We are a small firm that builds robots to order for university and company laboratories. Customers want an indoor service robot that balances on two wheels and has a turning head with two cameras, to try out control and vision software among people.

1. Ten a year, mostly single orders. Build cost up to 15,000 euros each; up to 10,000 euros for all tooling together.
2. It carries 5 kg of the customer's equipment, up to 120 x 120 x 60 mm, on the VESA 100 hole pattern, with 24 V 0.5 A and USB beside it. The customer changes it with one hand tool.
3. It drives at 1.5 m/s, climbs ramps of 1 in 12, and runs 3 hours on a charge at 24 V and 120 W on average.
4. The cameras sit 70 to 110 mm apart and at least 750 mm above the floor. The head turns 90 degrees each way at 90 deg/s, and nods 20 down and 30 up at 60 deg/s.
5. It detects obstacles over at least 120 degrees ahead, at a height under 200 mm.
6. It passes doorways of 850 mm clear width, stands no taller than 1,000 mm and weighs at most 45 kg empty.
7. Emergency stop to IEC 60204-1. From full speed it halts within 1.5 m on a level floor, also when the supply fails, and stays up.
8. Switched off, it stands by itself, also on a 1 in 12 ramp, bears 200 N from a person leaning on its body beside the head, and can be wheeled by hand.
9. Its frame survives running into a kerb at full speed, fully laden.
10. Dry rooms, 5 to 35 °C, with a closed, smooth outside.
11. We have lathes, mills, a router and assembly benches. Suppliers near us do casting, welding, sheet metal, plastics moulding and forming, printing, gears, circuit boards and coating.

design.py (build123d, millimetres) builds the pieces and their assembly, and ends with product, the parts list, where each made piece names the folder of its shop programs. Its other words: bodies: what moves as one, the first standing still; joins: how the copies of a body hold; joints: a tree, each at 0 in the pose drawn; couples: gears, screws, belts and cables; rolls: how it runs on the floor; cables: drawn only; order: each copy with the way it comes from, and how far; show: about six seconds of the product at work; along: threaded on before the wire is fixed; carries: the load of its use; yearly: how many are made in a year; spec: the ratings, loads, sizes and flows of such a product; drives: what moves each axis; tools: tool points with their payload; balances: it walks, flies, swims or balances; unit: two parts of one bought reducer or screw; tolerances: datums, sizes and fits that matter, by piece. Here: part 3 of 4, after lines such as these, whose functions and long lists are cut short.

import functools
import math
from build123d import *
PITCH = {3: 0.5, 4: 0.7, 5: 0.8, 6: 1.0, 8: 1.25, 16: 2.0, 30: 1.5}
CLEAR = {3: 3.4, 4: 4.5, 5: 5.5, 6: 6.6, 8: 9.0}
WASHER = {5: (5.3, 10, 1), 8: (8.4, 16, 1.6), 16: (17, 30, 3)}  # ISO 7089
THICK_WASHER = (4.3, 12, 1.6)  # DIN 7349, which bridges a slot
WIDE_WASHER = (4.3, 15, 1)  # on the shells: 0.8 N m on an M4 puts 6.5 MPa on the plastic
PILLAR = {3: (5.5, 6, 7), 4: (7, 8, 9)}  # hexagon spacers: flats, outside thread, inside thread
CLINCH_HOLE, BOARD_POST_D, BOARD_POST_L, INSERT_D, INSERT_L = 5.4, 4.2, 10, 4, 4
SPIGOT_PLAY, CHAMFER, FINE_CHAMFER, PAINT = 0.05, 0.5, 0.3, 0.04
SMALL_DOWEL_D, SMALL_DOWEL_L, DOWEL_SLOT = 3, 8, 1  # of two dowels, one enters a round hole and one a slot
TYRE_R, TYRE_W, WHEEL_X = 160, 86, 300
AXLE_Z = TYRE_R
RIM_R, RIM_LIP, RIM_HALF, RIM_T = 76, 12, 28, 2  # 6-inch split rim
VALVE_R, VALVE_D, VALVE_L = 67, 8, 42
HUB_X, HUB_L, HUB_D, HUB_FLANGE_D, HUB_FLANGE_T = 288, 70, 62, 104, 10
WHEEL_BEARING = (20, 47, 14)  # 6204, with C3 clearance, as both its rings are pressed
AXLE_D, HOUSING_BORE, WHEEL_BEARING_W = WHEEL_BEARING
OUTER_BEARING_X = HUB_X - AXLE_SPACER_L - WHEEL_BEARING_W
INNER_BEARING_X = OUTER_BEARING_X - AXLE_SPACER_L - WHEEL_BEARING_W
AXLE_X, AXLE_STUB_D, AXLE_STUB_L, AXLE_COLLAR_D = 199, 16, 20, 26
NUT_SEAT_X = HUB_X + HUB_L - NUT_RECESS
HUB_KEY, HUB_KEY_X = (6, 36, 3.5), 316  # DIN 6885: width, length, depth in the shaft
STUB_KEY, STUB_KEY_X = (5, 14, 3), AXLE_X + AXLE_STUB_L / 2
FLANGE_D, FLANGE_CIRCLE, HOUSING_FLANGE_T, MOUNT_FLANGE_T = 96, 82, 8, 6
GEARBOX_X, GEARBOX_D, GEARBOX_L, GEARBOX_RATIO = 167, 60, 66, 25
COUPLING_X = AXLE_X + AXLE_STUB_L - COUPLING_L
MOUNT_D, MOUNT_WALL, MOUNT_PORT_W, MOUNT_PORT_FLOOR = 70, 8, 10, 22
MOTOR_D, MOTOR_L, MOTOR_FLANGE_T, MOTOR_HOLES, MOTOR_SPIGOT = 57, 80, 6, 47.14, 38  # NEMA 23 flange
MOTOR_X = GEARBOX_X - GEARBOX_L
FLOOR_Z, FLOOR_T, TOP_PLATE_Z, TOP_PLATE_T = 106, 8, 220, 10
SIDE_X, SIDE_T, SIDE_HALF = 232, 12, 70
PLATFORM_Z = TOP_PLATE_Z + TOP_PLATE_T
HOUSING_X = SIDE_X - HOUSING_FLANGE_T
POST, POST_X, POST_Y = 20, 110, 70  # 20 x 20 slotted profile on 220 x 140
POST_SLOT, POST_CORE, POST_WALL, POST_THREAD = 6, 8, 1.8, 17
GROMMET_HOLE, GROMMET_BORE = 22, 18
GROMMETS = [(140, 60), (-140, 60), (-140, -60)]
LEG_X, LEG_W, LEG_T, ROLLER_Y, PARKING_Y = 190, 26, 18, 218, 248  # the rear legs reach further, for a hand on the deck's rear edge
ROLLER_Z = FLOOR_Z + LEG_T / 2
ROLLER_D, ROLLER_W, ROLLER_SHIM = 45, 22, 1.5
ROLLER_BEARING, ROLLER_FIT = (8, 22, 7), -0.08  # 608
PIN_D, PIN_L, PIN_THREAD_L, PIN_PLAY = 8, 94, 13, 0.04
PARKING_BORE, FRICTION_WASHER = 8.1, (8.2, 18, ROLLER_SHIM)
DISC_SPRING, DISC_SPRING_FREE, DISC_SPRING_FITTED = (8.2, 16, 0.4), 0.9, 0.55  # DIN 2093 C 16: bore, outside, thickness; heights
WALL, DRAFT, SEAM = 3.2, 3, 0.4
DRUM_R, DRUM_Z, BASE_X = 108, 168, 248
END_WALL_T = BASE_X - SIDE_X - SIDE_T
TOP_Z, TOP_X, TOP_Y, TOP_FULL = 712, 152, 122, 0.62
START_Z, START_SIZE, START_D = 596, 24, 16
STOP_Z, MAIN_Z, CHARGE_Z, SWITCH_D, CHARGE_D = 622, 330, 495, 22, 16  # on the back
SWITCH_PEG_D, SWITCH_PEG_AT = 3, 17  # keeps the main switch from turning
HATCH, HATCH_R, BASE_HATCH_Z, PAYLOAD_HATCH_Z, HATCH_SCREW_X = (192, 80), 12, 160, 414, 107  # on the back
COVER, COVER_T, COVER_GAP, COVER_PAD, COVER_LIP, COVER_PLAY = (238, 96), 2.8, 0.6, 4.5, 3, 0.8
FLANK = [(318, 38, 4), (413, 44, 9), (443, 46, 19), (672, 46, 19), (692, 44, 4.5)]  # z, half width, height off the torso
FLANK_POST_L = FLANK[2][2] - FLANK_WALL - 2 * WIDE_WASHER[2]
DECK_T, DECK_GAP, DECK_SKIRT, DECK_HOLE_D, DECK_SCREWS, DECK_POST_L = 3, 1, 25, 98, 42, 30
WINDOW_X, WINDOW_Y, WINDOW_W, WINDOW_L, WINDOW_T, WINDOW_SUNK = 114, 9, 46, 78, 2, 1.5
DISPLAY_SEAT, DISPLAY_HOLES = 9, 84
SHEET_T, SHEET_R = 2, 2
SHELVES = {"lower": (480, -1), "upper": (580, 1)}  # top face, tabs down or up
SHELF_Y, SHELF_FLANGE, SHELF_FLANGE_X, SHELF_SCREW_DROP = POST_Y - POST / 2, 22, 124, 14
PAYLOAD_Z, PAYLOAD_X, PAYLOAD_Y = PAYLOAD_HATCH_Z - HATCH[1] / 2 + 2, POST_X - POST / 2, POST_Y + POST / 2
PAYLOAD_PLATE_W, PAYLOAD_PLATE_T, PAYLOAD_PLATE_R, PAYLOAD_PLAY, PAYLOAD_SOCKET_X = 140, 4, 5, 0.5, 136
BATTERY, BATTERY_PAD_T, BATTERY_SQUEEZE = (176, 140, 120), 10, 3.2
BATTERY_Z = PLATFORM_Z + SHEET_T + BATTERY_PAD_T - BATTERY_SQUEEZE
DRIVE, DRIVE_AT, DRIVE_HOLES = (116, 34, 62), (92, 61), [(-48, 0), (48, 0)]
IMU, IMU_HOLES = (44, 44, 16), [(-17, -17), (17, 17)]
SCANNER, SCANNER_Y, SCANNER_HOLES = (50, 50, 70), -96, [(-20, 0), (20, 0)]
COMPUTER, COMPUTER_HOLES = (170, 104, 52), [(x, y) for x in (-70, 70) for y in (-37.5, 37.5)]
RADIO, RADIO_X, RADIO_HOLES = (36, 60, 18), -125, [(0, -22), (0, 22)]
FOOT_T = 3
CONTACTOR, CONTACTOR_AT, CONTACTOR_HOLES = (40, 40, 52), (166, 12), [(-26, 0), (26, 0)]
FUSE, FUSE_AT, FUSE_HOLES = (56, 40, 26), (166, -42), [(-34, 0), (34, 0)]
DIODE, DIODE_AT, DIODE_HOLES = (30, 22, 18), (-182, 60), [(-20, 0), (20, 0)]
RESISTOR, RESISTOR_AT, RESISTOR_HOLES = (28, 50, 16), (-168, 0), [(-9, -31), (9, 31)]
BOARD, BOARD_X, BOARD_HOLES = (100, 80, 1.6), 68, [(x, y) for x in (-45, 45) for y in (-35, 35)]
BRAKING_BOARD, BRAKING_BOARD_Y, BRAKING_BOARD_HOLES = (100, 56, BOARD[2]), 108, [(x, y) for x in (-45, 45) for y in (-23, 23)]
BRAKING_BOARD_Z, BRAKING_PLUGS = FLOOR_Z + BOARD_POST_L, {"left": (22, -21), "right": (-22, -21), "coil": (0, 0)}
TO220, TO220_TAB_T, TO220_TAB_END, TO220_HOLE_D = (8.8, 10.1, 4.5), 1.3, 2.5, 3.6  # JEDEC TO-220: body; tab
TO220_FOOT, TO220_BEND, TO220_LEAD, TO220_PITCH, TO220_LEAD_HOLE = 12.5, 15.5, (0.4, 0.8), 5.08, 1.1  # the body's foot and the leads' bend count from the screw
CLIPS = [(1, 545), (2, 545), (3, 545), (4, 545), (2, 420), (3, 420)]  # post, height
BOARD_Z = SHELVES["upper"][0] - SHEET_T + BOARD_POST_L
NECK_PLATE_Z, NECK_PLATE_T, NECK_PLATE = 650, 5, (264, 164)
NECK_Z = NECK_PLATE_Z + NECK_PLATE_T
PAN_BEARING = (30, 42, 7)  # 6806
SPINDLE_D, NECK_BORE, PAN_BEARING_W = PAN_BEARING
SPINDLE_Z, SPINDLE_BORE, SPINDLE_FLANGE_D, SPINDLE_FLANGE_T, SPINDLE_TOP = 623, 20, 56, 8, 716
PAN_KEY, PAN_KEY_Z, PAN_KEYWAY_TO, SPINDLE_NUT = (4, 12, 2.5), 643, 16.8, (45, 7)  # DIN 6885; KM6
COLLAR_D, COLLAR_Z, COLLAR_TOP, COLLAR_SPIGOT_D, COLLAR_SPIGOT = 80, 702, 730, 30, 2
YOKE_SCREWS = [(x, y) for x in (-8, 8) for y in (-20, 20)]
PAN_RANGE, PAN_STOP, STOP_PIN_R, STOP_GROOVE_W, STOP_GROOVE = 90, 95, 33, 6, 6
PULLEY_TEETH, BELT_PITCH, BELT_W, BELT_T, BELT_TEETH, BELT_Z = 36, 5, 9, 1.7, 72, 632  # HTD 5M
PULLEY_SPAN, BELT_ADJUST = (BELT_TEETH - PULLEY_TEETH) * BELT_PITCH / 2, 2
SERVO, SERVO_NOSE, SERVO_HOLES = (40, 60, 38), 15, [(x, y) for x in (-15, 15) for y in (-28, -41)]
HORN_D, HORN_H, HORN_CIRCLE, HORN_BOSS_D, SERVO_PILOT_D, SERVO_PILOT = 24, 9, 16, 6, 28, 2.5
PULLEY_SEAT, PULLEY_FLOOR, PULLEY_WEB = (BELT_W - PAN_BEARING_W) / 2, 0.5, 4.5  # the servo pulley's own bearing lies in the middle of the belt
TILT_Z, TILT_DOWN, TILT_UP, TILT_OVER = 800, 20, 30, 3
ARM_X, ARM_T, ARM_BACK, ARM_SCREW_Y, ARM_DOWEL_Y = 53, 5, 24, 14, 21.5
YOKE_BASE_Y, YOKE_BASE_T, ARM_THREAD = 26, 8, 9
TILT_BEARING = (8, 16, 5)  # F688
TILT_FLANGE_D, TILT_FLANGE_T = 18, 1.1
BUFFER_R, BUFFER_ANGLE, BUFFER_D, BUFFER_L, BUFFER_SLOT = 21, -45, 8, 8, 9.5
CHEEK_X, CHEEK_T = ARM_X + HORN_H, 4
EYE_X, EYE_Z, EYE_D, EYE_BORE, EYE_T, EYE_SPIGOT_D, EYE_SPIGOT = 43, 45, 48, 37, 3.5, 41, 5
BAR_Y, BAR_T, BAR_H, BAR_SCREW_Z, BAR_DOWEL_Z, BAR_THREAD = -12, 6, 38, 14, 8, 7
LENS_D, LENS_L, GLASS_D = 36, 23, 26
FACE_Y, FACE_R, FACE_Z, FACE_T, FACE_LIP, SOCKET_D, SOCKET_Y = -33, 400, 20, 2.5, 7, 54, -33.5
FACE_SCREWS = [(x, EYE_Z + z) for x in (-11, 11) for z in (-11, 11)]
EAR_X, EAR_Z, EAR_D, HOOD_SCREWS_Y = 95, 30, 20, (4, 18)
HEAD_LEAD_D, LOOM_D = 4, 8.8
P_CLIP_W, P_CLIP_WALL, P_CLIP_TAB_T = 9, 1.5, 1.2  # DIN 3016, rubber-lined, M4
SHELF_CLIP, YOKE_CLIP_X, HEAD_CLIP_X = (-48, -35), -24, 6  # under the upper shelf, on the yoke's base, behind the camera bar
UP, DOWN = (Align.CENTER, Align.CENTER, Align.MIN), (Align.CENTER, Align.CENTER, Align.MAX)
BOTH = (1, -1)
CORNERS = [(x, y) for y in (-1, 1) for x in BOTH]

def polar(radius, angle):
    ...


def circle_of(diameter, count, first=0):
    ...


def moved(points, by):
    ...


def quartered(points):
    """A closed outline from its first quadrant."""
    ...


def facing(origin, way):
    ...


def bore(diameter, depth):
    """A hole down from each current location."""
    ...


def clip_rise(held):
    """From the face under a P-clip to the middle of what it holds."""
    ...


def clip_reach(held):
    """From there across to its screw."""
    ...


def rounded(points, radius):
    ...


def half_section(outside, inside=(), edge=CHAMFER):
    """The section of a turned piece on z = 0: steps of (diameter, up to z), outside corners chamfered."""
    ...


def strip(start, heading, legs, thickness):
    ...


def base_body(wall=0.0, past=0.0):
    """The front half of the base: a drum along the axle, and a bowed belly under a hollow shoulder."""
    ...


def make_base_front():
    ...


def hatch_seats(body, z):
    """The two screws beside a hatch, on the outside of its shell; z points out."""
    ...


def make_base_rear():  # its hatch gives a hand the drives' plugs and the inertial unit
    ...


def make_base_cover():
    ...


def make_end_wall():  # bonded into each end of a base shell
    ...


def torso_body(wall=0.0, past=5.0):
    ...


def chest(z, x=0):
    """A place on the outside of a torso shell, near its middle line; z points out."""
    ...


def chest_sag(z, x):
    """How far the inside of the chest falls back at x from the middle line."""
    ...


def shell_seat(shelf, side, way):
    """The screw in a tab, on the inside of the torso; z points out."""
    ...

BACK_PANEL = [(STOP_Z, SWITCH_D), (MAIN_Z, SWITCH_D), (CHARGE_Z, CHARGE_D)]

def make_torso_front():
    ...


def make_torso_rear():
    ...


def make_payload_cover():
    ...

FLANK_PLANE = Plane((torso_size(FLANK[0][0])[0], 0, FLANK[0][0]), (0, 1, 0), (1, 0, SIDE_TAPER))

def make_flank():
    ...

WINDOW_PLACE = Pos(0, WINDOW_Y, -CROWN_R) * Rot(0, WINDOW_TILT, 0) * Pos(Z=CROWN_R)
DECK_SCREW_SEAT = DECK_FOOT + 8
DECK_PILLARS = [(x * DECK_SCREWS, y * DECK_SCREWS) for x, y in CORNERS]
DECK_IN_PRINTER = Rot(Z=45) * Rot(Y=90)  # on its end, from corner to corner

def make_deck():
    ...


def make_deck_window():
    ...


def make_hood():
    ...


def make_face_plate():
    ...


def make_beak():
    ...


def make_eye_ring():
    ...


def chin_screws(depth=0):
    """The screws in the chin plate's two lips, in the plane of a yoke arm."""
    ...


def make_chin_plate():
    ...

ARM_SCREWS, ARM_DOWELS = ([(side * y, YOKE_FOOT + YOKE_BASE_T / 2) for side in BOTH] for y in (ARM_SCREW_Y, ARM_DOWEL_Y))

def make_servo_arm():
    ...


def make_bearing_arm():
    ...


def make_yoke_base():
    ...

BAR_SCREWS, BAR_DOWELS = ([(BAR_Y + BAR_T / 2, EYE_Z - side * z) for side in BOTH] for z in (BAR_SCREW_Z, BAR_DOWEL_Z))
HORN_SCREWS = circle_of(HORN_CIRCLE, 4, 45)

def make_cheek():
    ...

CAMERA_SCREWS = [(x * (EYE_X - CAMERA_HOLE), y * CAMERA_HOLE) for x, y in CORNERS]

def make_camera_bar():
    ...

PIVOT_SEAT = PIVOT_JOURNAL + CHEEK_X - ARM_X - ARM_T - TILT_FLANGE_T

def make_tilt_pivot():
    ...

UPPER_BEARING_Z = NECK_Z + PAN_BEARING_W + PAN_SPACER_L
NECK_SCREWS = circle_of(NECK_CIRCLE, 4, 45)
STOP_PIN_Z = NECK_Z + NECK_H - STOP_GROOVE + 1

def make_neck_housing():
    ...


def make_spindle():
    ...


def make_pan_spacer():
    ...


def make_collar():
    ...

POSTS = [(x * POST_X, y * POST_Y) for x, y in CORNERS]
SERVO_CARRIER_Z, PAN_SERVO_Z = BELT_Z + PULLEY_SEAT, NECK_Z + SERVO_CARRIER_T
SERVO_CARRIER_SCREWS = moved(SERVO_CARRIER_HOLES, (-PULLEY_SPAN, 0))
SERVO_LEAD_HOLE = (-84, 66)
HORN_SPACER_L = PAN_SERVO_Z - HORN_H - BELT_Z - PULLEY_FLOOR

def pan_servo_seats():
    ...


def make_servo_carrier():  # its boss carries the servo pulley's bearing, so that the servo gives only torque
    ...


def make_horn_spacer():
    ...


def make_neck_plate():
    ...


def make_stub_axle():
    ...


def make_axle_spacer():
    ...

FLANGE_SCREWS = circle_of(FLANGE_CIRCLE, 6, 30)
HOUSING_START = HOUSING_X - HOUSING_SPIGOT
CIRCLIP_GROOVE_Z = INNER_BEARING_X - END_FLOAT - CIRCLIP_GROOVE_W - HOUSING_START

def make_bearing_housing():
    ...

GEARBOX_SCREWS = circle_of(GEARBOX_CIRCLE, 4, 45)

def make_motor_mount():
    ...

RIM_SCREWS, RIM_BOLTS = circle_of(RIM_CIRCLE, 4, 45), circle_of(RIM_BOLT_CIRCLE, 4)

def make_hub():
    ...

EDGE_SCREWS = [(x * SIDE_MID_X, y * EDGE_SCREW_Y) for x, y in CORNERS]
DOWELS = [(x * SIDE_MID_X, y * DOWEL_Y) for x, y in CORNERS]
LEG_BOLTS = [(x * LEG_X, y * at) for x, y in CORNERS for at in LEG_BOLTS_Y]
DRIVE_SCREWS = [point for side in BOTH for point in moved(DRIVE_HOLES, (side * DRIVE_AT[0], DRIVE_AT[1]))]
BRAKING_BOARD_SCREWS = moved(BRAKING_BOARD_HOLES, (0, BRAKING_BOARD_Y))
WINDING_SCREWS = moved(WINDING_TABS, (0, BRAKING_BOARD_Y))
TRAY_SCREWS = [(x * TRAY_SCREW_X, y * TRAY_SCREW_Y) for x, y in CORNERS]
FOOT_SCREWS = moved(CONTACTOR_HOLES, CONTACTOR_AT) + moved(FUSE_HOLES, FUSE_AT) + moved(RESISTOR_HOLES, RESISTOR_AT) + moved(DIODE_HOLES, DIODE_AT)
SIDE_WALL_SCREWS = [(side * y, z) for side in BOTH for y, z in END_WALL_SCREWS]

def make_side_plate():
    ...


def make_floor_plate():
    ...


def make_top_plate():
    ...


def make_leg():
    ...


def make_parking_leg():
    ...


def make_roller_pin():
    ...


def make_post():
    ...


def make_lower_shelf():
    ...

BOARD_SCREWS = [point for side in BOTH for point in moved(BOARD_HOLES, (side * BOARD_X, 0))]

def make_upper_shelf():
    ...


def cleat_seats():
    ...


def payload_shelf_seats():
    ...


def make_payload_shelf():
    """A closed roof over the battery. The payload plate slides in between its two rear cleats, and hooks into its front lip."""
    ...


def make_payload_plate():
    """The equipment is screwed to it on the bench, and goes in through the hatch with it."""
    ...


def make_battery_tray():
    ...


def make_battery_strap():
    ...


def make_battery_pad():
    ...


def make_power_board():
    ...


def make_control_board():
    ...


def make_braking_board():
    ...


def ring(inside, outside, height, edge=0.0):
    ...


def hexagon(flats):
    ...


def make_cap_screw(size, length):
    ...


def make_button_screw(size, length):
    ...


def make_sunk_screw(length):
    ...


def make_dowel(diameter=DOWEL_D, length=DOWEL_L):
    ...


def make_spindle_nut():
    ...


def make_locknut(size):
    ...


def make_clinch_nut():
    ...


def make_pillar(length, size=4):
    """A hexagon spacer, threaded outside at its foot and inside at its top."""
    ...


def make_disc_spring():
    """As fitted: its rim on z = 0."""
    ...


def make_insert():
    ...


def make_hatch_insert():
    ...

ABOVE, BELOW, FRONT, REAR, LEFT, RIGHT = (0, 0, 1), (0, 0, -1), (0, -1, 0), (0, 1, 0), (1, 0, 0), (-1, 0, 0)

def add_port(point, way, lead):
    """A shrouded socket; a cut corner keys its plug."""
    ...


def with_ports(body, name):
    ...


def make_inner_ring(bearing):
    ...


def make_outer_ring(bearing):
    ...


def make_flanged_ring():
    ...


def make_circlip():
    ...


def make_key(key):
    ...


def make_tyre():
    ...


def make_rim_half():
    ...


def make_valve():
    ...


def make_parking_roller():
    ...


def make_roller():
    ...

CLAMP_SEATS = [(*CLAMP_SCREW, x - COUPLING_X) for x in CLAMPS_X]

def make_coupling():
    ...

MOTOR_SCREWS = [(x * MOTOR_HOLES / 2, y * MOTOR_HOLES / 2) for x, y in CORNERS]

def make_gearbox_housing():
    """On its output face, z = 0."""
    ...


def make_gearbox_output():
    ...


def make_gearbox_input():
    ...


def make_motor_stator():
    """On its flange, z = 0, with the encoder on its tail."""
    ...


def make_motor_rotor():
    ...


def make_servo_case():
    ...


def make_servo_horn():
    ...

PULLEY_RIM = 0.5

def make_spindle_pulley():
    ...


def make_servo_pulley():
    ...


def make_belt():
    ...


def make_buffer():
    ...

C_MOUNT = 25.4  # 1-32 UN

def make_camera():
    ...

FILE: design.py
def make_lens():
    with BuildPart() as lens:
        Cylinder(LENS_D / 2, LENS_L, align=UP)
        Cylinder(C_MOUNT / 2, 4, align=DOWN)
        with Locations((0, 0, LENS_L)):
            Cone(GLASS_D / 2 - 1, LENS_D / 2 - 2, 2, align=DOWN, mode=Mode.SUBTRACT)
            bore(GLASS_D - 2, 6)  # a lip retains the front element
            with Locations((0, 0, -2.5)):
                bore(GLASS_D, 3.5)
    return lens.part


def make_lens_glass():
    with BuildPart() as glass:
        with BuildSketch(Plane.XZ):
            with BuildLine():
                Polyline((0, 6), (0, 0), (GLASS_D / 2, 0), (GLASS_D / 2, 3))
                TangentArc((0, 6), (GLASS_D / 2, 3), tangent=(1, 0))
            make_face()
        revolve(axis=Axis.Z)
    return glass.part


def cased(size, holes, thread, radius=3):
    """A boxed unit on z = 0, screwed from below."""
    with BuildPart() as unit:
        with BuildSketch():
            RectangleRounded(size[0], size[1], radius)
        extrude(amount=size[2])
        with Locations(*(facing((x, y, 0), (0, 0, -1)) for x, y in holes)):
            bore(thread, 8)
    return unit.part


def footed(size, holes):
    """A boxed unit on z = 0, screwed through its feet."""
    with BuildPart() as unit:
        Box(*size, align=UP)
        fillet(unit.edges().filter_by(Axis.Z), 2)
        with BuildSketch():
            RectangleRounded(max(size[0], 2 * holes[1][0] + 10), max(size[1], 2 * holes[1][1] + 10), 2)
            with Locations(*holes):
                Circle(CLEAR[4] / 2, mode=Mode.SUBTRACT)
        extrude(amount=FOOT_T)
    return unit.part


def make_servo_drive():
    with BuildPart() as drive:
        add(cased(DRIVE, DRIVE_HOLES, 4))
        with Locations((0, DRIVE[1] / 2, DRIVE[2] / 2)):
            with GridLocations(8, 0, 13, 1):
                Box(4, 8, DRIVE[2], mode=Mode.SUBTRACT)
    return with_ports(drive.part, "drive")


def make_winding_resistor():
    """On its tab, about its screw; the leads point to -x, and are bent up through the braking board."""
    (length, width, height), (thin, wide) = TO220, TO220_LEAD
    legs = [TO220_BEND - TO220_FOOT - 1.5 * thin, (-90, thin), BOARD_POST_L + BOARD[2] + 1 - height / 2 - 2 * thin]
    with BuildPart() as resistor:
        with Locations((-TO220_FOOT, 0)):
            Box(TO220_FOOT + TO220_TAB_END, width, TO220_TAB_T, align=(Align.MIN, Align.CENTER, Align.MIN))
            Box(length, width, height, align=(Align.MIN, Align.CENTER, Align.MIN))
        for side in BOTH:
            extrude(Plane.XZ.offset(side * TO220_PITCH / 2) * strip((-TO220_FOOT, height / 2 + thin), 180, legs, thin), amount=wide / 2, both=True)
        Hole(TO220_HOLE_D / 2)
    return resistor.part


def make_computer():
    with BuildPart() as computer:
        add(cased(COMPUTER, COMPUTER_HOLES, 4, 5))
        with Locations((0, 0, COMPUTER[2])):
            with Locations((-50, 0), (50, 0)):
                with GridLocations(8, 0, 7, 1):
                    Box(4, COMPUTER[1], 20, mode=Mode.SUBTRACT)
    return with_ports(computer.part, "computer")


def make_radio():
    with BuildPart() as radio:
        add(cased(RADIO, RADIO_HOLES, 3))
        with Locations((0, -20, RADIO[2])):
            Cylinder(4, 50, align=UP)
    return with_ports(radio.part, "radio")


def make_scanner():
    with BuildPart() as scanner:
        add(cased((*SCANNER[:2], SCANNER[2] / 2), SCANNER_HOLES, 3, 5))
        with Locations((0, 0, SCANNER[2] / 2)):
            Cone(23, 20, SCANNER[2] / 2, align=UP)
    return with_ports(scanner.part, "scanner")


def make_battery():
    with BuildPart() as battery:
        Box(*BATTERY, align=UP)
        fillet(battery.edges(), 4)
    return with_ports(battery.part, "battery")


def make_display():
    with BuildPart() as display:
        with BuildSketch():
            Rectangle(WINDOW_W - 6, DISPLAY_HOLES + 8)
            with GridLocations(0, DISPLAY_HOLES, 1, 2):
                Circle(CLEAR[3] / 2, mode=Mode.SUBTRACT)
        extrude(amount=-1.6)
        Box(WINDOW_W - 12, WINDOW_L - 14, 4, align=UP)
    return with_ports(display.part, "display")


def make_grommet(plate):
    with BuildPart() as grommet:
        revolve(half_section([(GROMMET_HOLE + 3, 1.5), (GROMMET_HOLE, plate + 1.5), (GROMMET_HOLE + 3, plate + 3)], [(GROMMET_BORE, plate + 3)]), Axis.Z)
    return grommet.part


def make_cable_clip():
    mouth = POST_SLOT / 2
    leg = [(mouth - 1, 0), (mouth - 1, -4), (mouth - 0.4, -4), (mouth + 0.4, -POST_WALL - 0.05), (mouth - 0.05, -POST_WALL - 0.05), (mouth - 0.05, 0)]
    with BuildPart() as clip:
        with BuildSketch(Plane.YZ):
            Rectangle(14, 5, align=(Align.CENTER, Align.MIN))
            with Locations((0, 16)):
                RectangleRounded(20, 24, 5.5)
                RectangleRounded(17, 21, 4, mode=Mode.SUBTRACT)
            Polygon(*leg, align=None)
            Polygon(*((-x, z) for x, z in leg[::-1]), align=None)
            Rectangle(POST_SLOT - 2, 7, mode=Mode.SUBTRACT)
        extrude(amount=3, both=True)
    return clip.part


def make_p_clip(held):
    """On z = 0, round leads that run along x; drawn screwed shut, with its lining squeezed onto them."""
    with BuildPart() as clip:
        with BuildSketch():
            Rectangle(P_CLIP_W, clip_reach(held), align=(Align.CENTER, Align.MIN))
            with Locations((0, clip_reach(held))):
                Circle(P_CLIP_W / 2)
                Circle(CLEAR[4] / 2, mode=Mode.SUBTRACT)
        extrude(amount=P_CLIP_TAB_T)
        with Locations(Pos(Z=clip_rise(held)) * Rot(Y=90)):
            Cylinder(clip_rise(held), P_CLIP_W)
            Cylinder(held / 2, P_CLIP_W, mode=Mode.SUBTRACT)
    return clip.part


SWITCH_L, SOCKET_L, PANEL_NUT = 42, 26, {SWITCH_D: 27, CHARGE_D: 19}
CHARGE_POLES, PAYLOAD_POLES = 4, 6  # plus, minus and the bridge; 24 V, its minus, and USB's VBUS, D-, D+ and ground

def panel_part(diameter, length, bezel, height):
    """A panel switch or socket: its bezel on z = 0, its threaded barrel below, the lead's socket at the end."""
    with BuildPart() as body:
        extrude(bezel, amount=height)
        fillet(body.edges().group_by(Axis.Z)[-1], 1)
        Cylinder(diameter / 2, length, align=DOWN)
        add_port((0, 0, -length), BELOW, diameter / 3 - 0.3)
    return body.part


def disc(diameter):
    with BuildSketch() as outline:
        Circle(diameter / 2)
    return outline.sketch


def make_start_button():
    return panel_part(START_D, SOCKET_L, rounded(quartered([(START_SIZE / 2, START_SIZE / 2)]), 7), 3.5)


def make_panel_socket(poles):
    """Its contacts are sleeves, sunk out of a finger's or a key's reach."""
    with BuildPart() as socket:
        add(panel_part(CHARGE_D, SOCKET_L, disc(22), 4))
        with Locations(*((x, y, 4) for x, y in circle_of(7, poles, 180 / poles))):
            bore(2.2, 10)
    return socket.part


def make_main_switch():
    with BuildPart() as switch:
        add(panel_part(SWITCH_D, SWITCH_L, disc(40), 6))
        with Locations((0, SWITCH_PEG_AT)):
            Cylinder(SWITCH_PEG_D / 2, WALL - 0.4, align=DOWN)
        with BuildSketch(Plane.XY.offset(6)):
            SlotOverall(28, 8, rotation=90)
        extrude(amount=12)
    return switch.part


def make_stop_mushroom():
    with BuildPart() as mushroom:
        with Locations((0, 0, 6)):
            Cylinder(20, 12, align=UP)
        fillet(mushroom.edges().sort_by(Axis.Z)[-1], 8)
        Cylinder(10, 6, align=UP)
    return mushroom.part


def make_panel_nut(diameter):
    with BuildPart() as nut:
        extrude(hexagon(PANEL_NUT[diameter]), amount=-3)
        Hole(diameter / 2)
    return nut.part


# ---------------------------------------------------------------- places

HALVES = [Location(), Rot(Z=180)]  # left and right, or front and rear
FLIP = Rot(X=180)
HEAD = Pos(Z=TILT_Z)
LEGS = [half * Pos(side * LEG_X, -reach, ROLLER_Z) * Plane.YZ.location for half, reach in zip(HALVES, (ROLLER_Y, PARKING_Y)) for side in BOTH]
ROLLERS = [leg * turn * Pos(Z=LEG_W / 2 + ROLLER_SHIM) for leg in LEGS for turn in (Location(), FLIP)]
FRONT_ROLLERS, PARKING_ROLLERS = ROLLERS[:4], ROLLERS[4:]
SHELL_SEATS = [shell_seat(shelf, side, way) for shelf in SHELVES for side, way in CORNERS]
SHELF_SEATS = [facing((x * POST_X, y * SHELF_Y, top - SHELF_SCREW_DROP), (0, y, 0)) for top, _ in SHELVES.values() for x, y in CORNERS]
PAYLOAD_SEATS = [Pos(Z=PAYLOAD_Z) * seat for seat in payload_shelf_seats()]
POST_SEATS = SHELF_SEATS + PAYLOAD_SEATS
CLEAT_SEATS = [Pos(Z=PAYLOAD_Z) * seat for seat in cleat_seats()]
LOOM_CLIPS = [Pos(*SHELF_CLIP, SHELVES["upper"][0] - SHEET_T) * FLIP, Pos(YOKE_CLIP_X, 0, COLLAR_TOP + YOKE_BASE_T)]
LEAD_CLIPS = [HEAD * Plane((side * HEAD_CLIP_X, BAR_Y + BAR_T, EYE_Z), (0, 0, side), REAR).location for side in BOTH]
P_CLIP_SEATS = [place * Pos(Y=clip_reach(held)) for places, held in ((LOOM_CLIPS, LOOM_D), (LEAD_CLIPS, HEAD_LEAD_D)) for place in places]
CLINCH_SEATS = SHELF_SEATS + SHELL_SEATS + PAYLOAD_SEATS + CLEAT_SEATS + P_CLIP_SEATS[:1]
HATCH_SEATS = [Rot(Z=180) * seat for seat in hatch_seats(base_body(), BASE_HATCH_Z) + hatch_seats(torso_body(), PAYLOAD_HATCH_Z)]
CLIP_SEATS = [Plane((x + math.copysign(POST / 2, x), y, z), (0, 0, 1), (x, 0, 0)).location for (x, y), z in ((POSTS[post - 1], z) for post, z in CLIPS)]
FLANKS = [half * FLANK_PLANE.location for half in HALVES]
BACK = [(Rot(Z=180) * chest(z), z, diameter) for z, diameter in BACK_PANEL]
DISPLAY = Pos(Z=TOP_Z) * WINDOW_PLACE * Pos(Z=-DISPLAY_SEAT)
DISPLAY_SCREWS = [DISPLAY * Pos(0, y * DISPLAY_HOLES / 2) * FLIP for y in BOTH]
PAN_SERVO, SERVO_CARRIER = Pos(-PULLEY_SPAN, 0, PAN_SERVO_Z) * FLIP, Pos(-PULLEY_SPAN, 0, SERVO_CARRIER_Z)
EYES = [(side * EYE_X, EYE_Z) for side in BOTH]
LOWER_Z, UPPER_Z = (top for top, _ in SHELVES.values())
PAYLOAD_SOCKET = Pos(PAYLOAD_SOCKET_X, 0, LOWER_Z - SHEET_T) * FLIP
DRIVES = [Pos(side * DRIVE_AT[0], DRIVE_AT[1], FLOOR_Z) for side in BOTH]
WINDING_RESISTORS = [Pos(x, y, FLOOR_Z) * HALVES[x < 0] for x, y in WINDING_SCREWS]
PLACE = {"inertial unit": Pos(Z=FLOOR_Z), "scanner": Pos(0, SCANNER_Y, TOP_PLATE_Z) * FLIP, "battery": Pos(Z=BATTERY_Z), "fuses": Pos(*FUSE_AT, PLATFORM_Z),
         "contactor": Pos(*CONTACTOR_AT, PLATFORM_Z), "diode": Pos(*DIODE_AT, PLATFORM_Z), "resistor": Pos(*RESISTOR_AT, PLATFORM_Z), "computer": Pos(Z=LOWER_Z),
         "radio": Pos(RADIO_X, 0, LOWER_Z), "display": DISPLAY}


def level(z, points=((0, 0),), turn=Location()):
    return [Pos(x, y, z) * turn for x, y in points]


def on_axle(x, points=((0, 0),), turn=Location()):
    """Places at a station of both wheel drives; z points outboard."""
    return [half * Pos(x, 0, AXLE_Z) * Plane.YZ.location * Pos(*point) * turn for half in HALVES for point in points]


def keyed(key, x, diameter):
    return [place * Plane.YZ.offset(diameter / 2 - key[2]).location for place in on_axle(x)]


def head_side(x, points=((0, 0),), sides=BOTH):
    """Places on the sides of yoke and head; z points outward."""
    return [HEAD * facing((side * x, y, z), (side, 0, 0)) for side in sides for y, z in points]


def head_front(y, points, turn=Location()):
    """Places in the head; z points forward."""
    return [HEAD * Pos(x, y, z) * Plane.XZ.location * turn for x, z in points]


def across_head(x):
    return HEAD * Plane.YZ.offset(x).location


def panel_nut(place, z, diameter):
    return place * Pos(Z=-WALL - chest_sag(z, PANEL_NUT[diameter] / 2))


def at(part, places):
    return [place * part for place in places]


def raised(places, z):
    return [place * Pos(Z=z) for place in places]


FLANK_OUTSIDE = raised(SHELL_SEATS, WALL + FLANK[2][2] + PAINT)
SHELL_WASHERS = (on_axle(BASE_X, SIDE_WALL_SCREWS) + raised(SHELL_SEATS, WALL) + raised(SHELL_SEATS, WALL + WIDE_WASHER[2] + FLANK_POST_L) + FLANK_OUTSIDE
                 + raised(HATCH_SEATS, PAINT + COVER_PAD))


if __name__ == "__main__":
    assembly = Compound(children=[
        Pos(Z=FLOOR_Z - FLOOR_T) * make_floor_plate(),  # Floor plate-1
        *at(make_dowel(), level(FLOOR_Z - FLOOR_T, DOWELS)),  # Dowel
        *at(make_side_plate(), on_axle(SIDE_X)),  # Side plate
        *at(make_cap_screw(6, 20), level(FLOOR_Z - FLOOR_T, EDGE_SCREWS, FLIP) + level(PLATFORM_Z, EDGE_SCREWS)),  # Chassis screw
        *at(make_bearing_housing(), on_axle(HOUSING_START)),  # Bearing housing
        *at(make_stub_axle(), on_axle(AXLE_X)),  # Stub axle
        *at(make_inner_ring(WHEEL_BEARING), on_axle(INNER_BEARING_X) + on_axle(OUTER_BEARING_X)),  # Wheel bearing inner ring
        *at(make_outer_ring(WHEEL_BEARING), on_axle(INNER_BEARING_X) + on_axle(OUTER_BEARING_X)),  # Wheel bearing outer ring
        *at(make_axle_spacer(), on_axle(INNER_BEARING_X + WHEEL_BEARING_W) + on_axle(OUTER_BEARING_X + WHEEL_BEARING_W)),  # Axle spacer
        *at(make_circlip(), on_axle(HOUSING_START + CIRCLIP_GROOVE_Z)),  # Circlip
        *at(make_key(STUB_KEY), keyed(STUB_KEY, STUB_KEY_X, AXLE_STUB_D)),  # Coupling key
        *at(make_coupling(), on_axle(COUPLING_X)),  # Coupling
        *at(make_cap_screw(4, 16), [place * facing(seat, (0, 1, 0)) for place in on_axle(COUPLING_X) for seat in CLAMP_SEATS]),  # Clamp screw
        *at(make_motor_mount(), on_axle(GEARBOX_X)),  # Motor mount
        *at(make_cap_screw(6, 25), on_axle(HOUSING_X - MOUNT_FLANGE_T, FLANGE_SCREWS, FLIP)),  # Flange screw
        *at(make_gearbox_housing(), on_axle(GEARBOX_X)),  # Gearbox housing
        *at(make_gearbox_output(), on_axle(GEARBOX_X)),  # Gearbox output
        *at(make_gearbox_input(), on_axle(GEARBOX_X)),  # Gearbox input
        *at(make_cap_screw(5, 16), on_axle(GEARBOX_X + MOUNT_WALL, GEARBOX_SCREWS)),  # Gearbox screw
        *at(make_motor_stator(), on_axle(MOTOR_X)),  # Wheel motor stator
        *at(make_motor_rotor(), on_axle(MOTOR_X)),  # Wheel motor rotor
        *at(make_cap_screw(4, 14), on_axle(MOTOR_X - MOTOR_FLANGE_T, MOTOR_SCREWS, FLIP)),  # Motor screw
        *at(make_key(HUB_KEY), keyed(HUB_KEY, HUB_KEY_X, AXLE_D)),  # Hub key
        *at(make_hub(), on_axle(HUB_X)),  # Hub
        *at(make_rim_half(), on_axle(WHEEL_X, turn=FLIP) + on_axle(WHEEL_X)),  # Rim half
        *at(make_tyre(), on_axle(WHEEL_X)),  # Tyre
        *at(make_valve(), on_axle(WHEEL_X, [(VALVE_R, 0)])),  # Tyre valve
        *at(make_cap_screw(6, 12), on_axle(WHEEL_X - RIM_T, RIM_BOLTS, FLIP)),  # Rim bolt
        *at(make_locknut(6), on_axle(WHEEL_X + RIM_T, RIM_BOLTS)),  # Rim nut
        *at(make_cap_screw(8, 16), on_axle(WHEEL_X + RIM_T, RIM_SCREWS)),  # Rim screw with thread lock
        *at(ring(*WASHER[16]), on_axle(NUT_SEAT_X)),  # Axle washer
        *at(make_locknut(16), on_axle(NUT_SEAT_X + WASHER[16][2])),  # Axle nut
        *at(make_leg(), LEGS[:2]),  # Anti-tip leg
        *at(make_parking_leg(), LEGS[2:]),  # Parking leg
        *at(ring(*WASHER[8]), level(FLOOR_Z - FLOOR_T, LEG_BOLTS, FLIP)),  # Leg washer
        *at(make_cap_screw(8, 25), level(FLOOR_Z - FLOOR_T - WASHER[8][2], LEG_BOLTS, FLIP)),  # Leg bolt
        *at(make_roller_pin(), raised(LEGS, -PIN_L / 2)),  # Roller pin
        *at(ring(PIN_D + 0.1, 12, ROLLER_SHIM), [place * FLIP for place in FRONT_ROLLERS]),  # Roller shim
        *at(make_roller(), FRONT_ROLLERS),  # Roller
        *at(make_inner_ring(ROLLER_BEARING), [place * Pos(Z=z) for z in (0, ROLLER_W - ROLLER_BEARING[2]) for place in FRONT_ROLLERS]),  # Roller bearing inner ring
        *at(make_outer_ring(ROLLER_BEARING), [place * Pos(Z=z) for z in (0, ROLLER_W - ROLLER_BEARING[2]) for place in FRONT_ROLLERS]),  # Roller bearing outer ring
        *at(ring(PIN_D + 0.1, 11, ROLLER_W - 2 * ROLLER_BEARING[2]), [place * Pos(Z=ROLLER_BEARING[2]) for place in FRONT_ROLLERS]),  # Roller spacer
        *at(ring(*FRICTION_WASHER), [place * FLIP for place in PARKING_ROLLERS]),  # Friction washer
        *at(make_parking_roller(), PARKING_ROLLERS),  # Parking roller
        *at(make_disc_spring(), raised(PARKING_ROLLERS, ROLLER_W)),  # Disc spring
        *at(make_locknut(8), raised(FRONT_ROLLERS, ROLLER_W) + raised(PARKING_ROLLERS, ROLLER_W + DISC_SPRING_FITTED)),  # Roller nut
        PLACE["inertial unit"] * with_ports(cased(IMU, IMU_HOLES, 3), "inertial unit"),  # Inertial unit-1
        *at(make_button_screw(3, 12), level(FLOOR_Z - FLOOR_T, IMU_HOLES, FLIP)),  # Inertial unit screw
        *at(make_servo_drive(), DRIVES),  # Servo drive
        *at(make_button_screw(4, 14), level(FLOOR_Z - FLOOR_T, DRIVE_SCREWS, FLIP)),  # Drive screw
        *at(make_pillar(BOARD_POST_L, 3), level(FLOOR_Z, BRAKING_BOARD_SCREWS)),  # Board pillar
        Pos(0, BRAKING_BOARD_Y, BRAKING_BOARD_Z) * make_braking_board(),  # Braking board-1
        *at(make_winding_resistor(), WINDING_RESISTORS),  # Winding resistor
        *at(make_button_screw(3, 8), raised(WINDING_RESISTORS, TO220_TAB_T)),  # Resistor screw
        Pos(Z=TOP_PLATE_Z) * make_top_plate(),  # Top plate-1
        *at(make_grommet(TOP_PLATE_T), level(TOP_PLATE_Z - 1.5, GROMMETS)),  # Plate grommet
        PLACE["scanner"] * make_scanner(),  # Laser scanner-1
        *at(make_button_screw(3, 16), level(PLATFORM_Z, moved(SCANNER_HOLES, (0, SCANNER_Y)))),  # Rangefinder screw
        *at(make_post(), level(PLATFORM_Z, POSTS)),  # Post
        *at(make_cap_screw(6, 25), level(TOP_PLATE_Z, POSTS, FLIP)),  # Post foot screw
        *at(make_cap_screw(6, 20), level(NECK_Z, POSTS)),  # Post screw
        Pos(Z=PLATFORM_Z) * make_battery_tray(),  # Battery tray-1
        Pos(Z=PLATFORM_Z + SHEET_T) * make_battery_pad(),  # Battery pad-1
        PLACE["battery"] * make_battery(),  # Battery-1
        Pos(Z=PLATFORM_Z + SHEET_T) * make_battery_strap(),  # Battery strap-1
        *at(ring(*WASHER[5]), level(PLATFORM_Z + 2 * SHEET_T, TRAY_SCREWS)),  # Tray washer
        *at(make_cap_screw(5, 12), level(PLATFORM_Z + 2 * SHEET_T + WASHER[5][2], TRAY_SCREWS)),  # Tray screw
        PLACE["contactor"] * with_ports(footed(CONTACTOR, CONTACTOR_HOLES), "contactor"),  # Contactor-1
        PLACE["fuses"] * with_ports(footed(FUSE, FUSE_HOLES), "fuses"),  # Fuse holder-1
        PLACE["resistor"] * with_ports(footed(RESISTOR, RESISTOR_HOLES), "resistor"),  # Braking resistor-1
        PLACE["diode"] * with_ports(footed(DIODE, DIODE_HOLES), "diode"),  # Charging diode-1
        *at(make_button_screw(4, 10), level(PLATFORM_Z + FOOT_T, FOOT_SCREWS)),  # Foot screw
        Pos(Z=PAYLOAD_Z) * make_payload_shelf(),  # Payload shelf-1
        Pos(Z=PAYLOAD_Z) * make_payload_plate(),  # Payload plate-1
        *at(make_button_screw(4, 10), raised(CLEAT_SEATS, PAYLOAD_PLATE_T)),  # Payload plate screw
        Pos(Z=LOWER_Z) * make_lower_shelf(),  # Lower shelf-1
        Pos(Z=UPPER_Z) * make_upper_shelf(),  # Upper shelf-1
        *at(make_clinch_nut(), [seat * Pos(Z=-SHEET_T) * FLIP for seat in CLINCH_SEATS]),  # Clinch nut
        *at(ring(*THICK_WASHER), raised(POST_SEATS, POST)),  # Shelf washer
        *at(make_button_screw(4, 30), raised(POST_SEATS, POST + THICK_WASHER[2])),  # Shelf screw
        *at(make_cable_clip(), CLIP_SEATS),  # Cable clip
        PLACE["computer"] * make_computer(),  # Computer-1
        *at(make_button_screw(4, 8), level(LOWER_Z - SHEET_T, COMPUTER_HOLES, FLIP)),  # Computer screw
        PAYLOAD_SOCKET * make_panel_socket(PAYLOAD_POLES),  # Payload socket-1
        PLACE["radio"] * make_radio(),  # Radio-1
        *at(make_button_screw(3, 6), level(LOWER_Z - SHEET_T, moved(RADIO_HOLES, (RADIO_X, 0)), FLIP)),  # Radio screw
        Pos(Z=UPPER_Z - SHEET_T - 1.5) * make_grommet(SHEET_T),  # Shelf grommet-1
        *at(ring(3, BOARD_POST_D, BOARD_POST_L), level(UPPER_Z - SHEET_T, BOARD_SCREWS)),  # Board standoff
        Pos(BOARD_X, 0, BOARD_Z) * make_power_board(),  # Power board-1
        Pos(-BOARD_X, 0, BOARD_Z) * make_control_board(),  # Control board-1
        *at(make_button_screw(3, 6), level(BOARD_Z + BOARD[2], BOARD_SCREWS) + level(BRAKING_BOARD_Z + BOARD[2], BRAKING_BOARD_SCREWS)),  # Board screw
        Pos(Z=NECK_PLATE_Z) * make_neck_plate(),  # Neck plate-1
        Pos(*SERVO_LEAD_HOLE, NECK_PLATE_Z - 1.5) * make_grommet(NECK_PLATE_T),  # Neck grommet-1
        Pos(Z=NECK_Z) * make_neck_housing(),  # Neck housing-1
        *at(make_cap_screw(5, 12), level(NECK_PLATE_Z, NECK_SCREWS, FLIP)),  # Neck screw
        *at(make_inner_ring(PAN_BEARING), level(NECK_Z) + level(UPPER_BEARING_Z) + [SERVO_CARRIER]),  # Pan bearing inner ring
        *at(make_outer_ring(PAN_BEARING), level(NECK_Z) + level(UPPER_BEARING_Z) + [SERVO_CARRIER]),  # Pan bearing outer ring
        Pos(Z=NECK_Z + PAN_BEARING_W) * make_pan_spacer(),  # Pan spacer-1
        Pos(Z=SPINDLE_Z) * make_spindle(),  # Spindle-1
        Pos(Z=BELT_Z) * make_spindle_pulley(),  # Spindle pulley-1
        Plane.XZ.offset(SPINDLE_D / 2 - PAN_KEY[2]).location * Pos(0, PAN_KEY_Z) * make_key(PAN_KEY),  # Spindle key-1
        Pos(Z=BELT_Z - PULLEY_RIM - SPINDLE_NUT[1]) * make_spindle_nut(),  # Spindle nut-1
        SERVO_CARRIER * make_servo_carrier(),  # Servo carrier-1
        *at(ring(*THICK_WASHER), level(NECK_PLATE_Z, SERVO_CARRIER_SCREWS, FLIP)),  # Carrier washer
        *at(make_cap_screw(4, 12), level(NECK_PLATE_Z - THICK_WASHER[2], SERVO_CARRIER_SCREWS, FLIP)),  # Carrier screw
        *at(make_servo_case(), [PAN_SERVO, across_head(ARM_X)]),  # Servo case
        *at(make_servo_horn(), [PAN_SERVO, across_head(ARM_X)]),  # Servo horn
        *at(make_sunk_screw(12), [SERVO_CARRIER * seat for seat in pan_servo_seats()]),  # Pan servo screw
        *at(make_button_screw(3, 10), head_side(ARM_X + ARM_T, SERVO_HOLES, [1])),  # Servo screw
        Pos(-PULLEY_SPAN, 0, BELT_Z) * make_servo_pulley(),  # Servo pulley-1
        Pos(-PULLEY_SPAN, 0, BELT_Z + PULLEY_FLOOR) * make_horn_spacer(),  # Horn spacer-1
        *at(make_cap_screw(3, 30), [PAN_SERVO * Pos(*point, HORN_H + HORN_SPACER_L + PULLEY_WEB) for point in HORN_SCREWS]),  # Pulley screw
        *at(make_button_screw(3, 10), head_side(CHEEK_X + CHEEK_T, HORN_SCREWS, [1])),  # Horn screw
        Pos(-PULLEY_SPAN / 2, 0, BELT_Z) * make_belt(),  # Pan belt-1
        Pos(Z=COLLAR_Z) * make_collar(),  # Collar-1
        Pos(0, STOP_PIN_R, STOP_PIN_Z) * make_dowel(),  # Stop pin-1
        make_base_front(),  # Base front shell-1
        Rot(Z=180) * make_base_rear(),  # Base rear shell-1
        *at(make_end_wall(), on_axle(BASE_X - END_WALL_T / 2) + on_axle(BASE_X - END_WALL_T / 2, turn=Rot(Y=180))),  # End wall
        *at(ring(*WIDE_WASHER), SHELL_WASHERS),  # Shell washer
        *at(make_button_screw(4, 12), on_axle(BASE_X + WIDE_WASHER[2], SIDE_WALL_SCREWS)),  # End wall screw with lock patch
        make_torso_front(),  # Torso front shell-1
        Rot(Z=180) * make_torso_rear(),  # Torso rear shell-1
        *at(make_hatch_insert(), raised(HATCH_SEATS, -WALL - 0.1)),  # Hatch insert
        Rot(Z=180) * make_base_cover(),  # Base cover-1
        Rot(Z=180) * make_payload_cover(),  # Payload cover-1
        *at(make_button_screw(4, 10), raised(HATCH_SEATS, PAINT + COVER_PAD + WIDE_WASHER[2])),  # Cover screw
        chest(START_Z) * make_start_button(),  # Start button-1
        BACK[0][0] * panel_part(SWITCH_D, SWITCH_L, disc(32), 6),  # Emergency stop switch-1
        BACK[0][0] * Pos(Z=6) * make_stop_mushroom(),  # Emergency stop button-1
        BACK[1][0] * make_main_switch(),  # Main switch-1
        BACK[2][0] * make_panel_socket(CHARGE_POLES),  # Charging socket-1
        *at(make_panel_nut(SWITCH_D), [panel_nut(*BACK[0]), panel_nut(*BACK[1])]),  # Large panel nut
        *at(make_panel_nut(CHARGE_D), [panel_nut(chest(START_Z), START_Z, START_D), panel_nut(*BACK[2]), PAYLOAD_SOCKET * Pos(Z=-SHEET_T)]),  # Small panel nut
        *at(make_pillar(FLANK_POST_L), raised(SHELL_SEATS, WALL + WIDE_WASHER[2])),  # Flank pillar
        *at(make_flank(), FLANKS),  # Flank
        *at(make_button_screw(4, 12), raised(FLANK_OUTSIDE, WIDE_WASHER[2])),  # Flank screw
        *at(make_pillar(DECK_POST_L), level(NECK_Z, DECK_PILLARS)),  # Deck pillar
        Pos(Z=TOP_Z) * DECK_IN_PRINTER.inverse() * make_deck(),  # Deck-1
        *at(make_button_screw(4, 14), level(TOP_Z + DECK_SCREW_SEAT, DECK_PILLARS)),  # Deck screw
        Pos(Z=TOP_Z) * WINDOW_PLACE * Pos(Z=-WINDOW_SUNK - WINDOW_T) * make_deck_window(),  # Deck window-1
        DISPLAY * make_display(),  # Display-1
        *at(make_insert(), DISPLAY_SCREWS + head_front(BAR_Y, FACE_SCREWS, FLIP)),  # Insert
        *at(make_button_screw(3, 6), [place * Pos(Z=1.6) for place in DISPLAY_SCREWS]),  # Display screw
        Pos(Z=COLLAR_TOP) * make_yoke_base(),  # Yoke base-1
        *at(make_cap_screw(4, 30), level(COLLAR_TOP + YOKE_BASE_T, YOKE_SCREWS)),  # Yoke screw
        *at(make_dowel(SMALL_DOWEL_D, SMALL_DOWEL_L), head_side(ARM_X - SMALL_DOWEL_L / 2, ARM_DOWELS) + head_side(CHEEK_X - SMALL_DOWEL_L / 2, BAR_DOWELS)),  # Head dowel
        across_head(ARM_X) * make_servo_arm(),  # Servo arm-1
        across_head(-ARM_X - ARM_T) * make_bearing_arm(),  # Bearing arm-1
        *at(make_button_screw(4, 12), head_side(ARM_X + ARM_T, ARM_SCREWS)),  # Arm screw
        *at(make_dowel(), head_side(ARM_X, [polar(BUFFER_R, BUFFER_ANGLE)])),  # Tilt stop pin
        *at(make_buffer(), head_side(ARM_X + ARM_T, [polar(BUFFER_R, BUFFER_ANGLE)])),  # Tilt buffer
        across_head(-ARM_X - ARM_T - TILT_FLANGE_T) * make_inner_ring(TILT_BEARING),  # Tilt bearing inner ring-1
        across_head(-ARM_X - ARM_T - TILT_FLANGE_T) * make_flanged_ring(),  # Tilt bearing outer ring-1
        HEAD * make_chin_plate(),  # Chin plate-1
        *at(make_button_screw(3, 6), [HEAD * facing((side * (ARM_X + ARM_T / 2), y, z), (0, 0, way)) for side in BOTH for (y, z), way in chin_screws()]),  # Chin screw
        *at(make_tilt_pivot(), head_side(CHEEK_X - PIVOT_SEAT, sides=[-1])),  # Tilt pivot
        *at(ring(*WASHER[5]), head_side(CHEEK_X + CHEEK_T, sides=[-1])),  # Pivot washer
        *at(make_locknut(5), head_side(CHEEK_X + CHEEK_T + WASHER[5][2], sides=[-1])),  # Pivot nut
        *at(make_cheek(), [across_head(CHEEK_X), across_head(-CHEEK_X - CHEEK_T)]),  # Cheek

        *at(make_camera_bar(), head_front(BAR_Y + BAR_T, [(0, EYE_Z)])),  # Camera bar
        *at(make_button_screw(3, 10), head_side(CHEEK_X + CHEEK_T, BAR_SCREWS)),  # Bar screw
        *at(make_camera(), head_front(BAR_Y + BAR_T, EYES)),  # Camera
        *at(make_button_screw(3, 10), head_front(BAR_Y, moved(CAMERA_SCREWS, (0, EYE_Z)))),  # Camera screw
        *at(make_lens(), head_front(BAR_Y - 0.3, EYES)),  # Lens
        *at(make_lens_glass(), head_front(BAR_Y - 0.3 - LENS_L + 6, EYES)),  # Lens glass
        HEAD * make_face_plate(),  # Face plate-1
        *at(make_button_screw(3, 10), head_front(BAR_Y + BAR_T, FACE_SCREWS, FLIP)),  # Face screw
        *at(make_eye_ring(), head_front(SOCKET_Y + EYE_SPIGOT, EYES)),  # Eye ring
        *at(make_beak(), head_front(SOCKET_Y, [(0, 0)])),  # Beak
        *at(make_p_clip(LOOM_D), LOOM_CLIPS),  # Loom P-clip
        *at(make_p_clip(HEAD_LEAD_D), LEAD_CLIPS),  # Lead P-clip
        *at(make_button_screw(4, 8), raised(P_CLIP_SEATS, P_CLIP_TAB_T)),  # P-clip screw
        HEAD * make_hood(),  # Hood-1
        *at(make_button_screw(3, 8), head_side(CHEEK_X + CHEEK_T + 4, [(y, EAR_Z) for y in HOOD_SCREWS_Y])),  # Hood screw
    ])


# ---------------------------------------------------------------- product

WHITE, GREY, SILVER, BLACK = "#f1f1ee paint", "#77787e paint", "aluminium", "#1c1d20 anodised aluminium"
ALLOY, SHEET = "aluminium 6061-T6", "aluminium 5052-H32"
MADE = {
    "Floor plate": (ALLOY, "#4a4c50 anodised aluminium"), "Top plate": (ALLOY, BLACK), "Neck plate": (SHEET, BLACK), "Side plate": (ALLOY, SILVER),
    "Bearing housing": (ALLOY, SILVER), "Motor mount": (ALLOY, SILVER), "Hub": (ALLOY, SILVER), "Axle spacer": ("stainless steel 303", "stainless steel"),
    "Stub axle": ("steel C45", "blackened steel"), "Anti-tip leg": (ALLOY, SILVER), "Parking leg": ("aluminium 7075-T6", SILVER),
    "Roller pin": ("stainless steel 303", "stainless steel"), "Post": ("aluminium 6063-T6", SILVER), "Battery tray": (SHEET, SILVER),
    "Battery strap": (SHEET, SILVER), "Battery pad": ("foam", "black foam"), "Lower shelf": (SHEET, SILVER), "Upper shelf": (SHEET, SILVER),
    "Power board": ("FR4", "green"), "Control board": ("FR4", "green"), "Neck housing": (ALLOY, BLACK), "Spindle": (ALLOY, SILVER),
    "Pan spacer": (ALLOY, SILVER), "Collar": (ALLOY, SILVER), "Yoke base": (ALLOY, BLACK), "Servo arm": (ALLOY, BLACK), "Bearing arm": (ALLOY, BLACK),
    "Chin plate": (SHEET, "#b9babb anodised aluminium"), "Tilt pivot": ("stainless steel 303", "stainless steel"), "Cheek": (ALLOY, BLACK),
    "Camera bar": (ALLOY, BLACK), "Eye ring": (ALLOY, SILVER), "Base front shell": ("ABS", WHITE), "Base rear shell": ("ABS", WHITE),
    "End wall": ("ABS", "#f1f1ee plastic"), "Torso front shell": ("ABS", WHITE), "Torso rear shell": ("ABS", WHITE), "Flank": ("ABS", GREY),
    "Deck": ("PA12", "#8d918f paint"), "Deck window": ("acrylic", "#3c3e42 plastic"), "Face plate": ("PA12", "#211c19 paint"),
    "Hood": ("PA12", "#52240f paint"), "Beak": ("PA12", "#dd6a1c paint"), "Servo carrier": (ALLOY, BLACK), "Horn spacer": (ALLOY, SILVER),
    "Payload shelf": (SHEET, SILVER), "Base cover": ("PA12", WHITE), "Payload cover": ("PA12", WHITE), "Payload plate": (SHEET, SILVER), "Braking board": ("FR4", "green"),
}
# The screws of couplings, pulleys, horns, yoke, cheeks and legs, and the spindle's nut, take reversing loads, and are set with medium thread lock
# Screws and pillars that clamp a shell have a dry lock patch, which doesn't craze ABS, and are tightened to 0.8 N m
STANDARD = {
    "ISO2338 5x14": ["Dowel", "Stop pin", "Tilt stop pin"], "ISO2338 3x8": ["Head dowel"], "ISO4762 M3x30": ["Pulley screw"], "ISO4762 M4x12": ["Carrier screw"],
    "ISO4762 M4x14": ["Motor screw"], "ISO4762 M4x16": ["Clamp screw"], "ISO4762 M4x30": ["Yoke screw"],
    "ISO4762 M5x12": ["Tray screw", "Neck screw"], "ISO4762 M5x16": ["Gearbox screw"], "ISO4762 M6x12": ["Rim bolt"], "ISO4762 M6x20": ["Chassis screw", "Post screw"],
    "ISO4762 M6x25": ["Flange screw", "Post foot screw"], "ISO4762 M8x16": ["Rim screw with thread lock"], "ISO4762 M8x25": ["Leg bolt"], "ISO10642 M3x12": ["Pan servo screw"],
    "ISO7380 M3x6": ["Radio screw", "Board screw", "Display screw", "Chin screw"], "ISO7380 M3x8": ["Hood screw", "Resistor screw"],
    "ISO7380 M3x10": ["Servo screw", "Horn screw", "Bar screw", "Camera screw", "Face screw"], "ISO7380 M3x12": ["Inertial unit screw"], "ISO7380 M3x16": ["Rangefinder screw"],
    "ISO7380 M4x8": ["Computer screw", "P-clip screw"], "ISO7380 M4x10": ["Foot screw", "Cover screw", "Payload plate screw"],
    "ISO7380 M4x12": ["End wall screw with lock patch", "Flank screw", "Arm screw"],
    "ISO7380 M4x14": ["Drive screw", "Deck screw"], "ISO7380 M4x30": ["Shelf screw"], "ISO7040 M5": ["Pivot nut"], "ISO7040 M6": ["Rim nut"], "ISO7040 M8": ["Roller nut"],
    "ISO7040 M16": ["Axle nut"], "ISO7089 M5": ["Tray washer", "Pivot washer"],
    "ISO7089 M8": ["Leg washer"], "ISO7089 M16": ["Axle washer"], "CLINCH M4": ["Clinch nut"],
    "STANDOFF M3x10": ["Board standoff"], "INSERT M3x4": ["Insert"],
    "BEARING 608": ["Roller bearing inner ring", "Roller bearing outer ring"],
}
GEARBOX = f"planetary gearbox, 60 mm class, two stages, {GEARBOX_RATIO}:1, backlash 12 arcmin"
MOTOR = "brushless servo motor 24 V 160 W, 0.5 N m at 3000 rpm, 1 N m peak, with Hall sensors and 500-line encoder"
SMART_SERVO = "smart servo 12 V, metal gears 200:1, 2 N m continuous, 10 N m stall at 4.4 A, 12-bit absolute encoder, RS-485"
STOP_SWITCH = "emergency stop switch 22 mm, latching mushroom, normally closed, 24 V 6 A"
LENS = "C-mount lens 6 mm f/1.4"


def made(name):
    return {"folder": name.lower().replace(" ", "_").replace("-", "_"), "material": MADE[name][0], "finish": MADE[name][1]}


def unit(name, finish, material, grams, threads=(), **more):
    return {"bought": name, "finish": finish, "material": material, "grams": grams, "threads": list(threads), **more}


def inside(size, points, z0, z1, pitch=None):
    return [{"male": False, "d": size, "pitch": pitch or PITCH[size], "from": [x, y, z0], "to": [x, y, z1]} for x, y in points]


def outside(size, z0, z1, pitch=None):
    return [{"male": True, "d": size, "pitch": pitch or PITCH[size], "from": [0, 0, z0], "to": [0, 0, z1]}]


def pillar(length, grams, size=4):
    _, stud, depth = PILLAR[size]
    return unit(f"hexagon spacer M{size} x {length}, male-female", "nickel", "brass", grams, outside(size, 0, -stud) + inside(size, [(0, 0)], length, length - depth))


UNITS = {
    "Tyre": unit("pneumatic lugged tyre 320 x 86 with tube, for a 6-inch rim", "#1b1b1b rubber", "rubber", 1650),
    "Tyre valve": unit("rubber-covered Schrader valve stem of the tyre's tube", "black rubber", "rubber", 8),
    "Rim half": unit("half of a 6-inch pressed split rim, four M8 on 80 for the hub and four M6 for the other half", "zinc steel", "steel", 510),
    "Roller": unit("polyurethane roller 45 x 22, seats for two 608 bearings", "#38211f plastic", "polyurethane", 31),
    "Parking roller": unit("polyurethane roller 45 x 22 on a nylon core, plain bore 8", "#38211f plastic", "PA6", 37),
    "Friction washer": unit("hardened thrust washer 8.2x18x1.5", "steel", "steel", 2.4),
    "Disc spring": unit(f"disc spring DIN 2093 C 16 x 8.2 x 0.4, free height {DISC_SPRING_FREE}, 150 N at {DISC_SPRING_FITTED}", "blackened steel", "spring steel", 0.5),
    "Roller shim": unit("bearing spacer 8x12x1.5", "steel", "steel", 0.7),
    "Roller spacer": unit("bearing spacer 8x11x8", "steel", "steel", 2.7),
    "Circlip": unit("internal circlip DIN 472 47x1.75", "blackened steel", "spring steel", 7, flexible=True),
    "Hub key": unit("parallel key DIN 6885 A 6x6x36", "steel", "steel", 10),
    "Coupling key": unit("parallel key DIN 6885 A 5x5x14", "steel", "steel", 2.5),
    "Spindle key": unit("parallel key DIN 6885 A 4x4x12", "steel", "steel", 1.4),
    "Spindle nut": unit("slotted nut KM6, M30 x 1.5", "steel", "steel", 43, inside(SPINDLE_D, [(0, 0)], 0, SPINDLE_NUT[1])),
    "Coupling": unit("backlash-free clamping disc coupling 44 x 38, bores 14 and 16 with keyways, 12 N m rated, 24 N m peak", "steel", "steel", 330,
                     [{"male": False, "d": 4, "pitch": PITCH[4], "from": [x, -1, z], "to": [x, -13, z]} for x, _, z in CLAMP_SEATS]),
    "Gearbox housing": unit(GEARBOX, BLACK, "steel", 680, inside(5, GEARBOX_SCREWS, 0, -10) + inside(4, MOTOR_SCREWS, -GEARBOX_L, 10 - GEARBOX_L)),
    "Gearbox output": unit(GEARBOX, "steel", "steel", 300),
    "Gearbox input": unit(GEARBOX, "steel", "steel", 120),
    "Wheel motor stator": unit(MOTOR, "#222222 paint", "steel", 1020),
    "Wheel motor rotor": unit(MOTOR, "steel", "steel", 280),
    "Servo drive": unit("brushless servo drive 24 V, 10 A continuous, 20 A peak, CAN, with braking chopper and safe-torque-off input", "#26282c paint", "aluminium", 320, inside(4, DRIVE_HOLES, 0, 8)),
    "Inertial unit": unit("inertial measurement unit 5 V 0.4 W, 3 gyros and 3 accelerometers, 400 Hz, CAN", "#303236 paint", "aluminium", 55, inside(3, IMU_HOLES, 0, 8)),
    "Laser scanner": unit("scanning laser rangefinder 12 V 3.6 W, 10 m, class 1, Ethernet", "black plastic", "PC", 130, inside(3, SCANNER_HOLES, 0, 8)),
    "Battery": unit("lithium battery 24 V 20 Ah with protection board, thermistor and a 7.5 A fuse in its charging port", "#27406e plastic", "lithium cells", 5000),
    "Contactor": unit("DC contactor 50 A, coil 24 V 2 W", "black plastic", "PA6", 190),
    "Fuse holder": unit("fuse and terminal block 32 V with minus bar: MIDI fuse 40 A, blade fuses 7.5 A and 2 A on its bars", "black plastic", "PA6", 95),
    "Charging diode": unit("blocking diode module, ideal diode 60 V 15 A", "black plastic", "PA6", 25),
    "Braking resistor": unit("aluminium-housed braking resistor 2.2 ohm 50 W", "#b8963c anodised aluminium", "aluminium", 45),
    "Winding resistor": unit("thick-film resistor 1 ohm 50 W, TO-220 with insulated tab", "black plastic", "epoxy", 2),  # on thermal paste
    "Computer": unit("fanless vision computer 24 V 25 W", "#3a3d42 anodised aluminium", "aluminium", 1250, inside(4, COMPUTER_HOLES, 0, 8)),
    "Radio": unit("radio modem 433 MHz 5 V 0.5 W with stub antenna", "black plastic", "ABS", 50, inside(3, RADIO_HOLES, 0, 8)),
    "Display": unit("OLED display module 2.4 inch, 3.3 V 0.2 W, I2C", "black plastic", "FR4", 22),
    "Plate grommet": unit("rubber grommet 18 x 22 for a 10 mm plate", "black rubber", "rubber", 2.7),
    "Neck grommet": unit("rubber grommet 18 x 22 for a 5 mm plate", "black rubber", "rubber", 2),
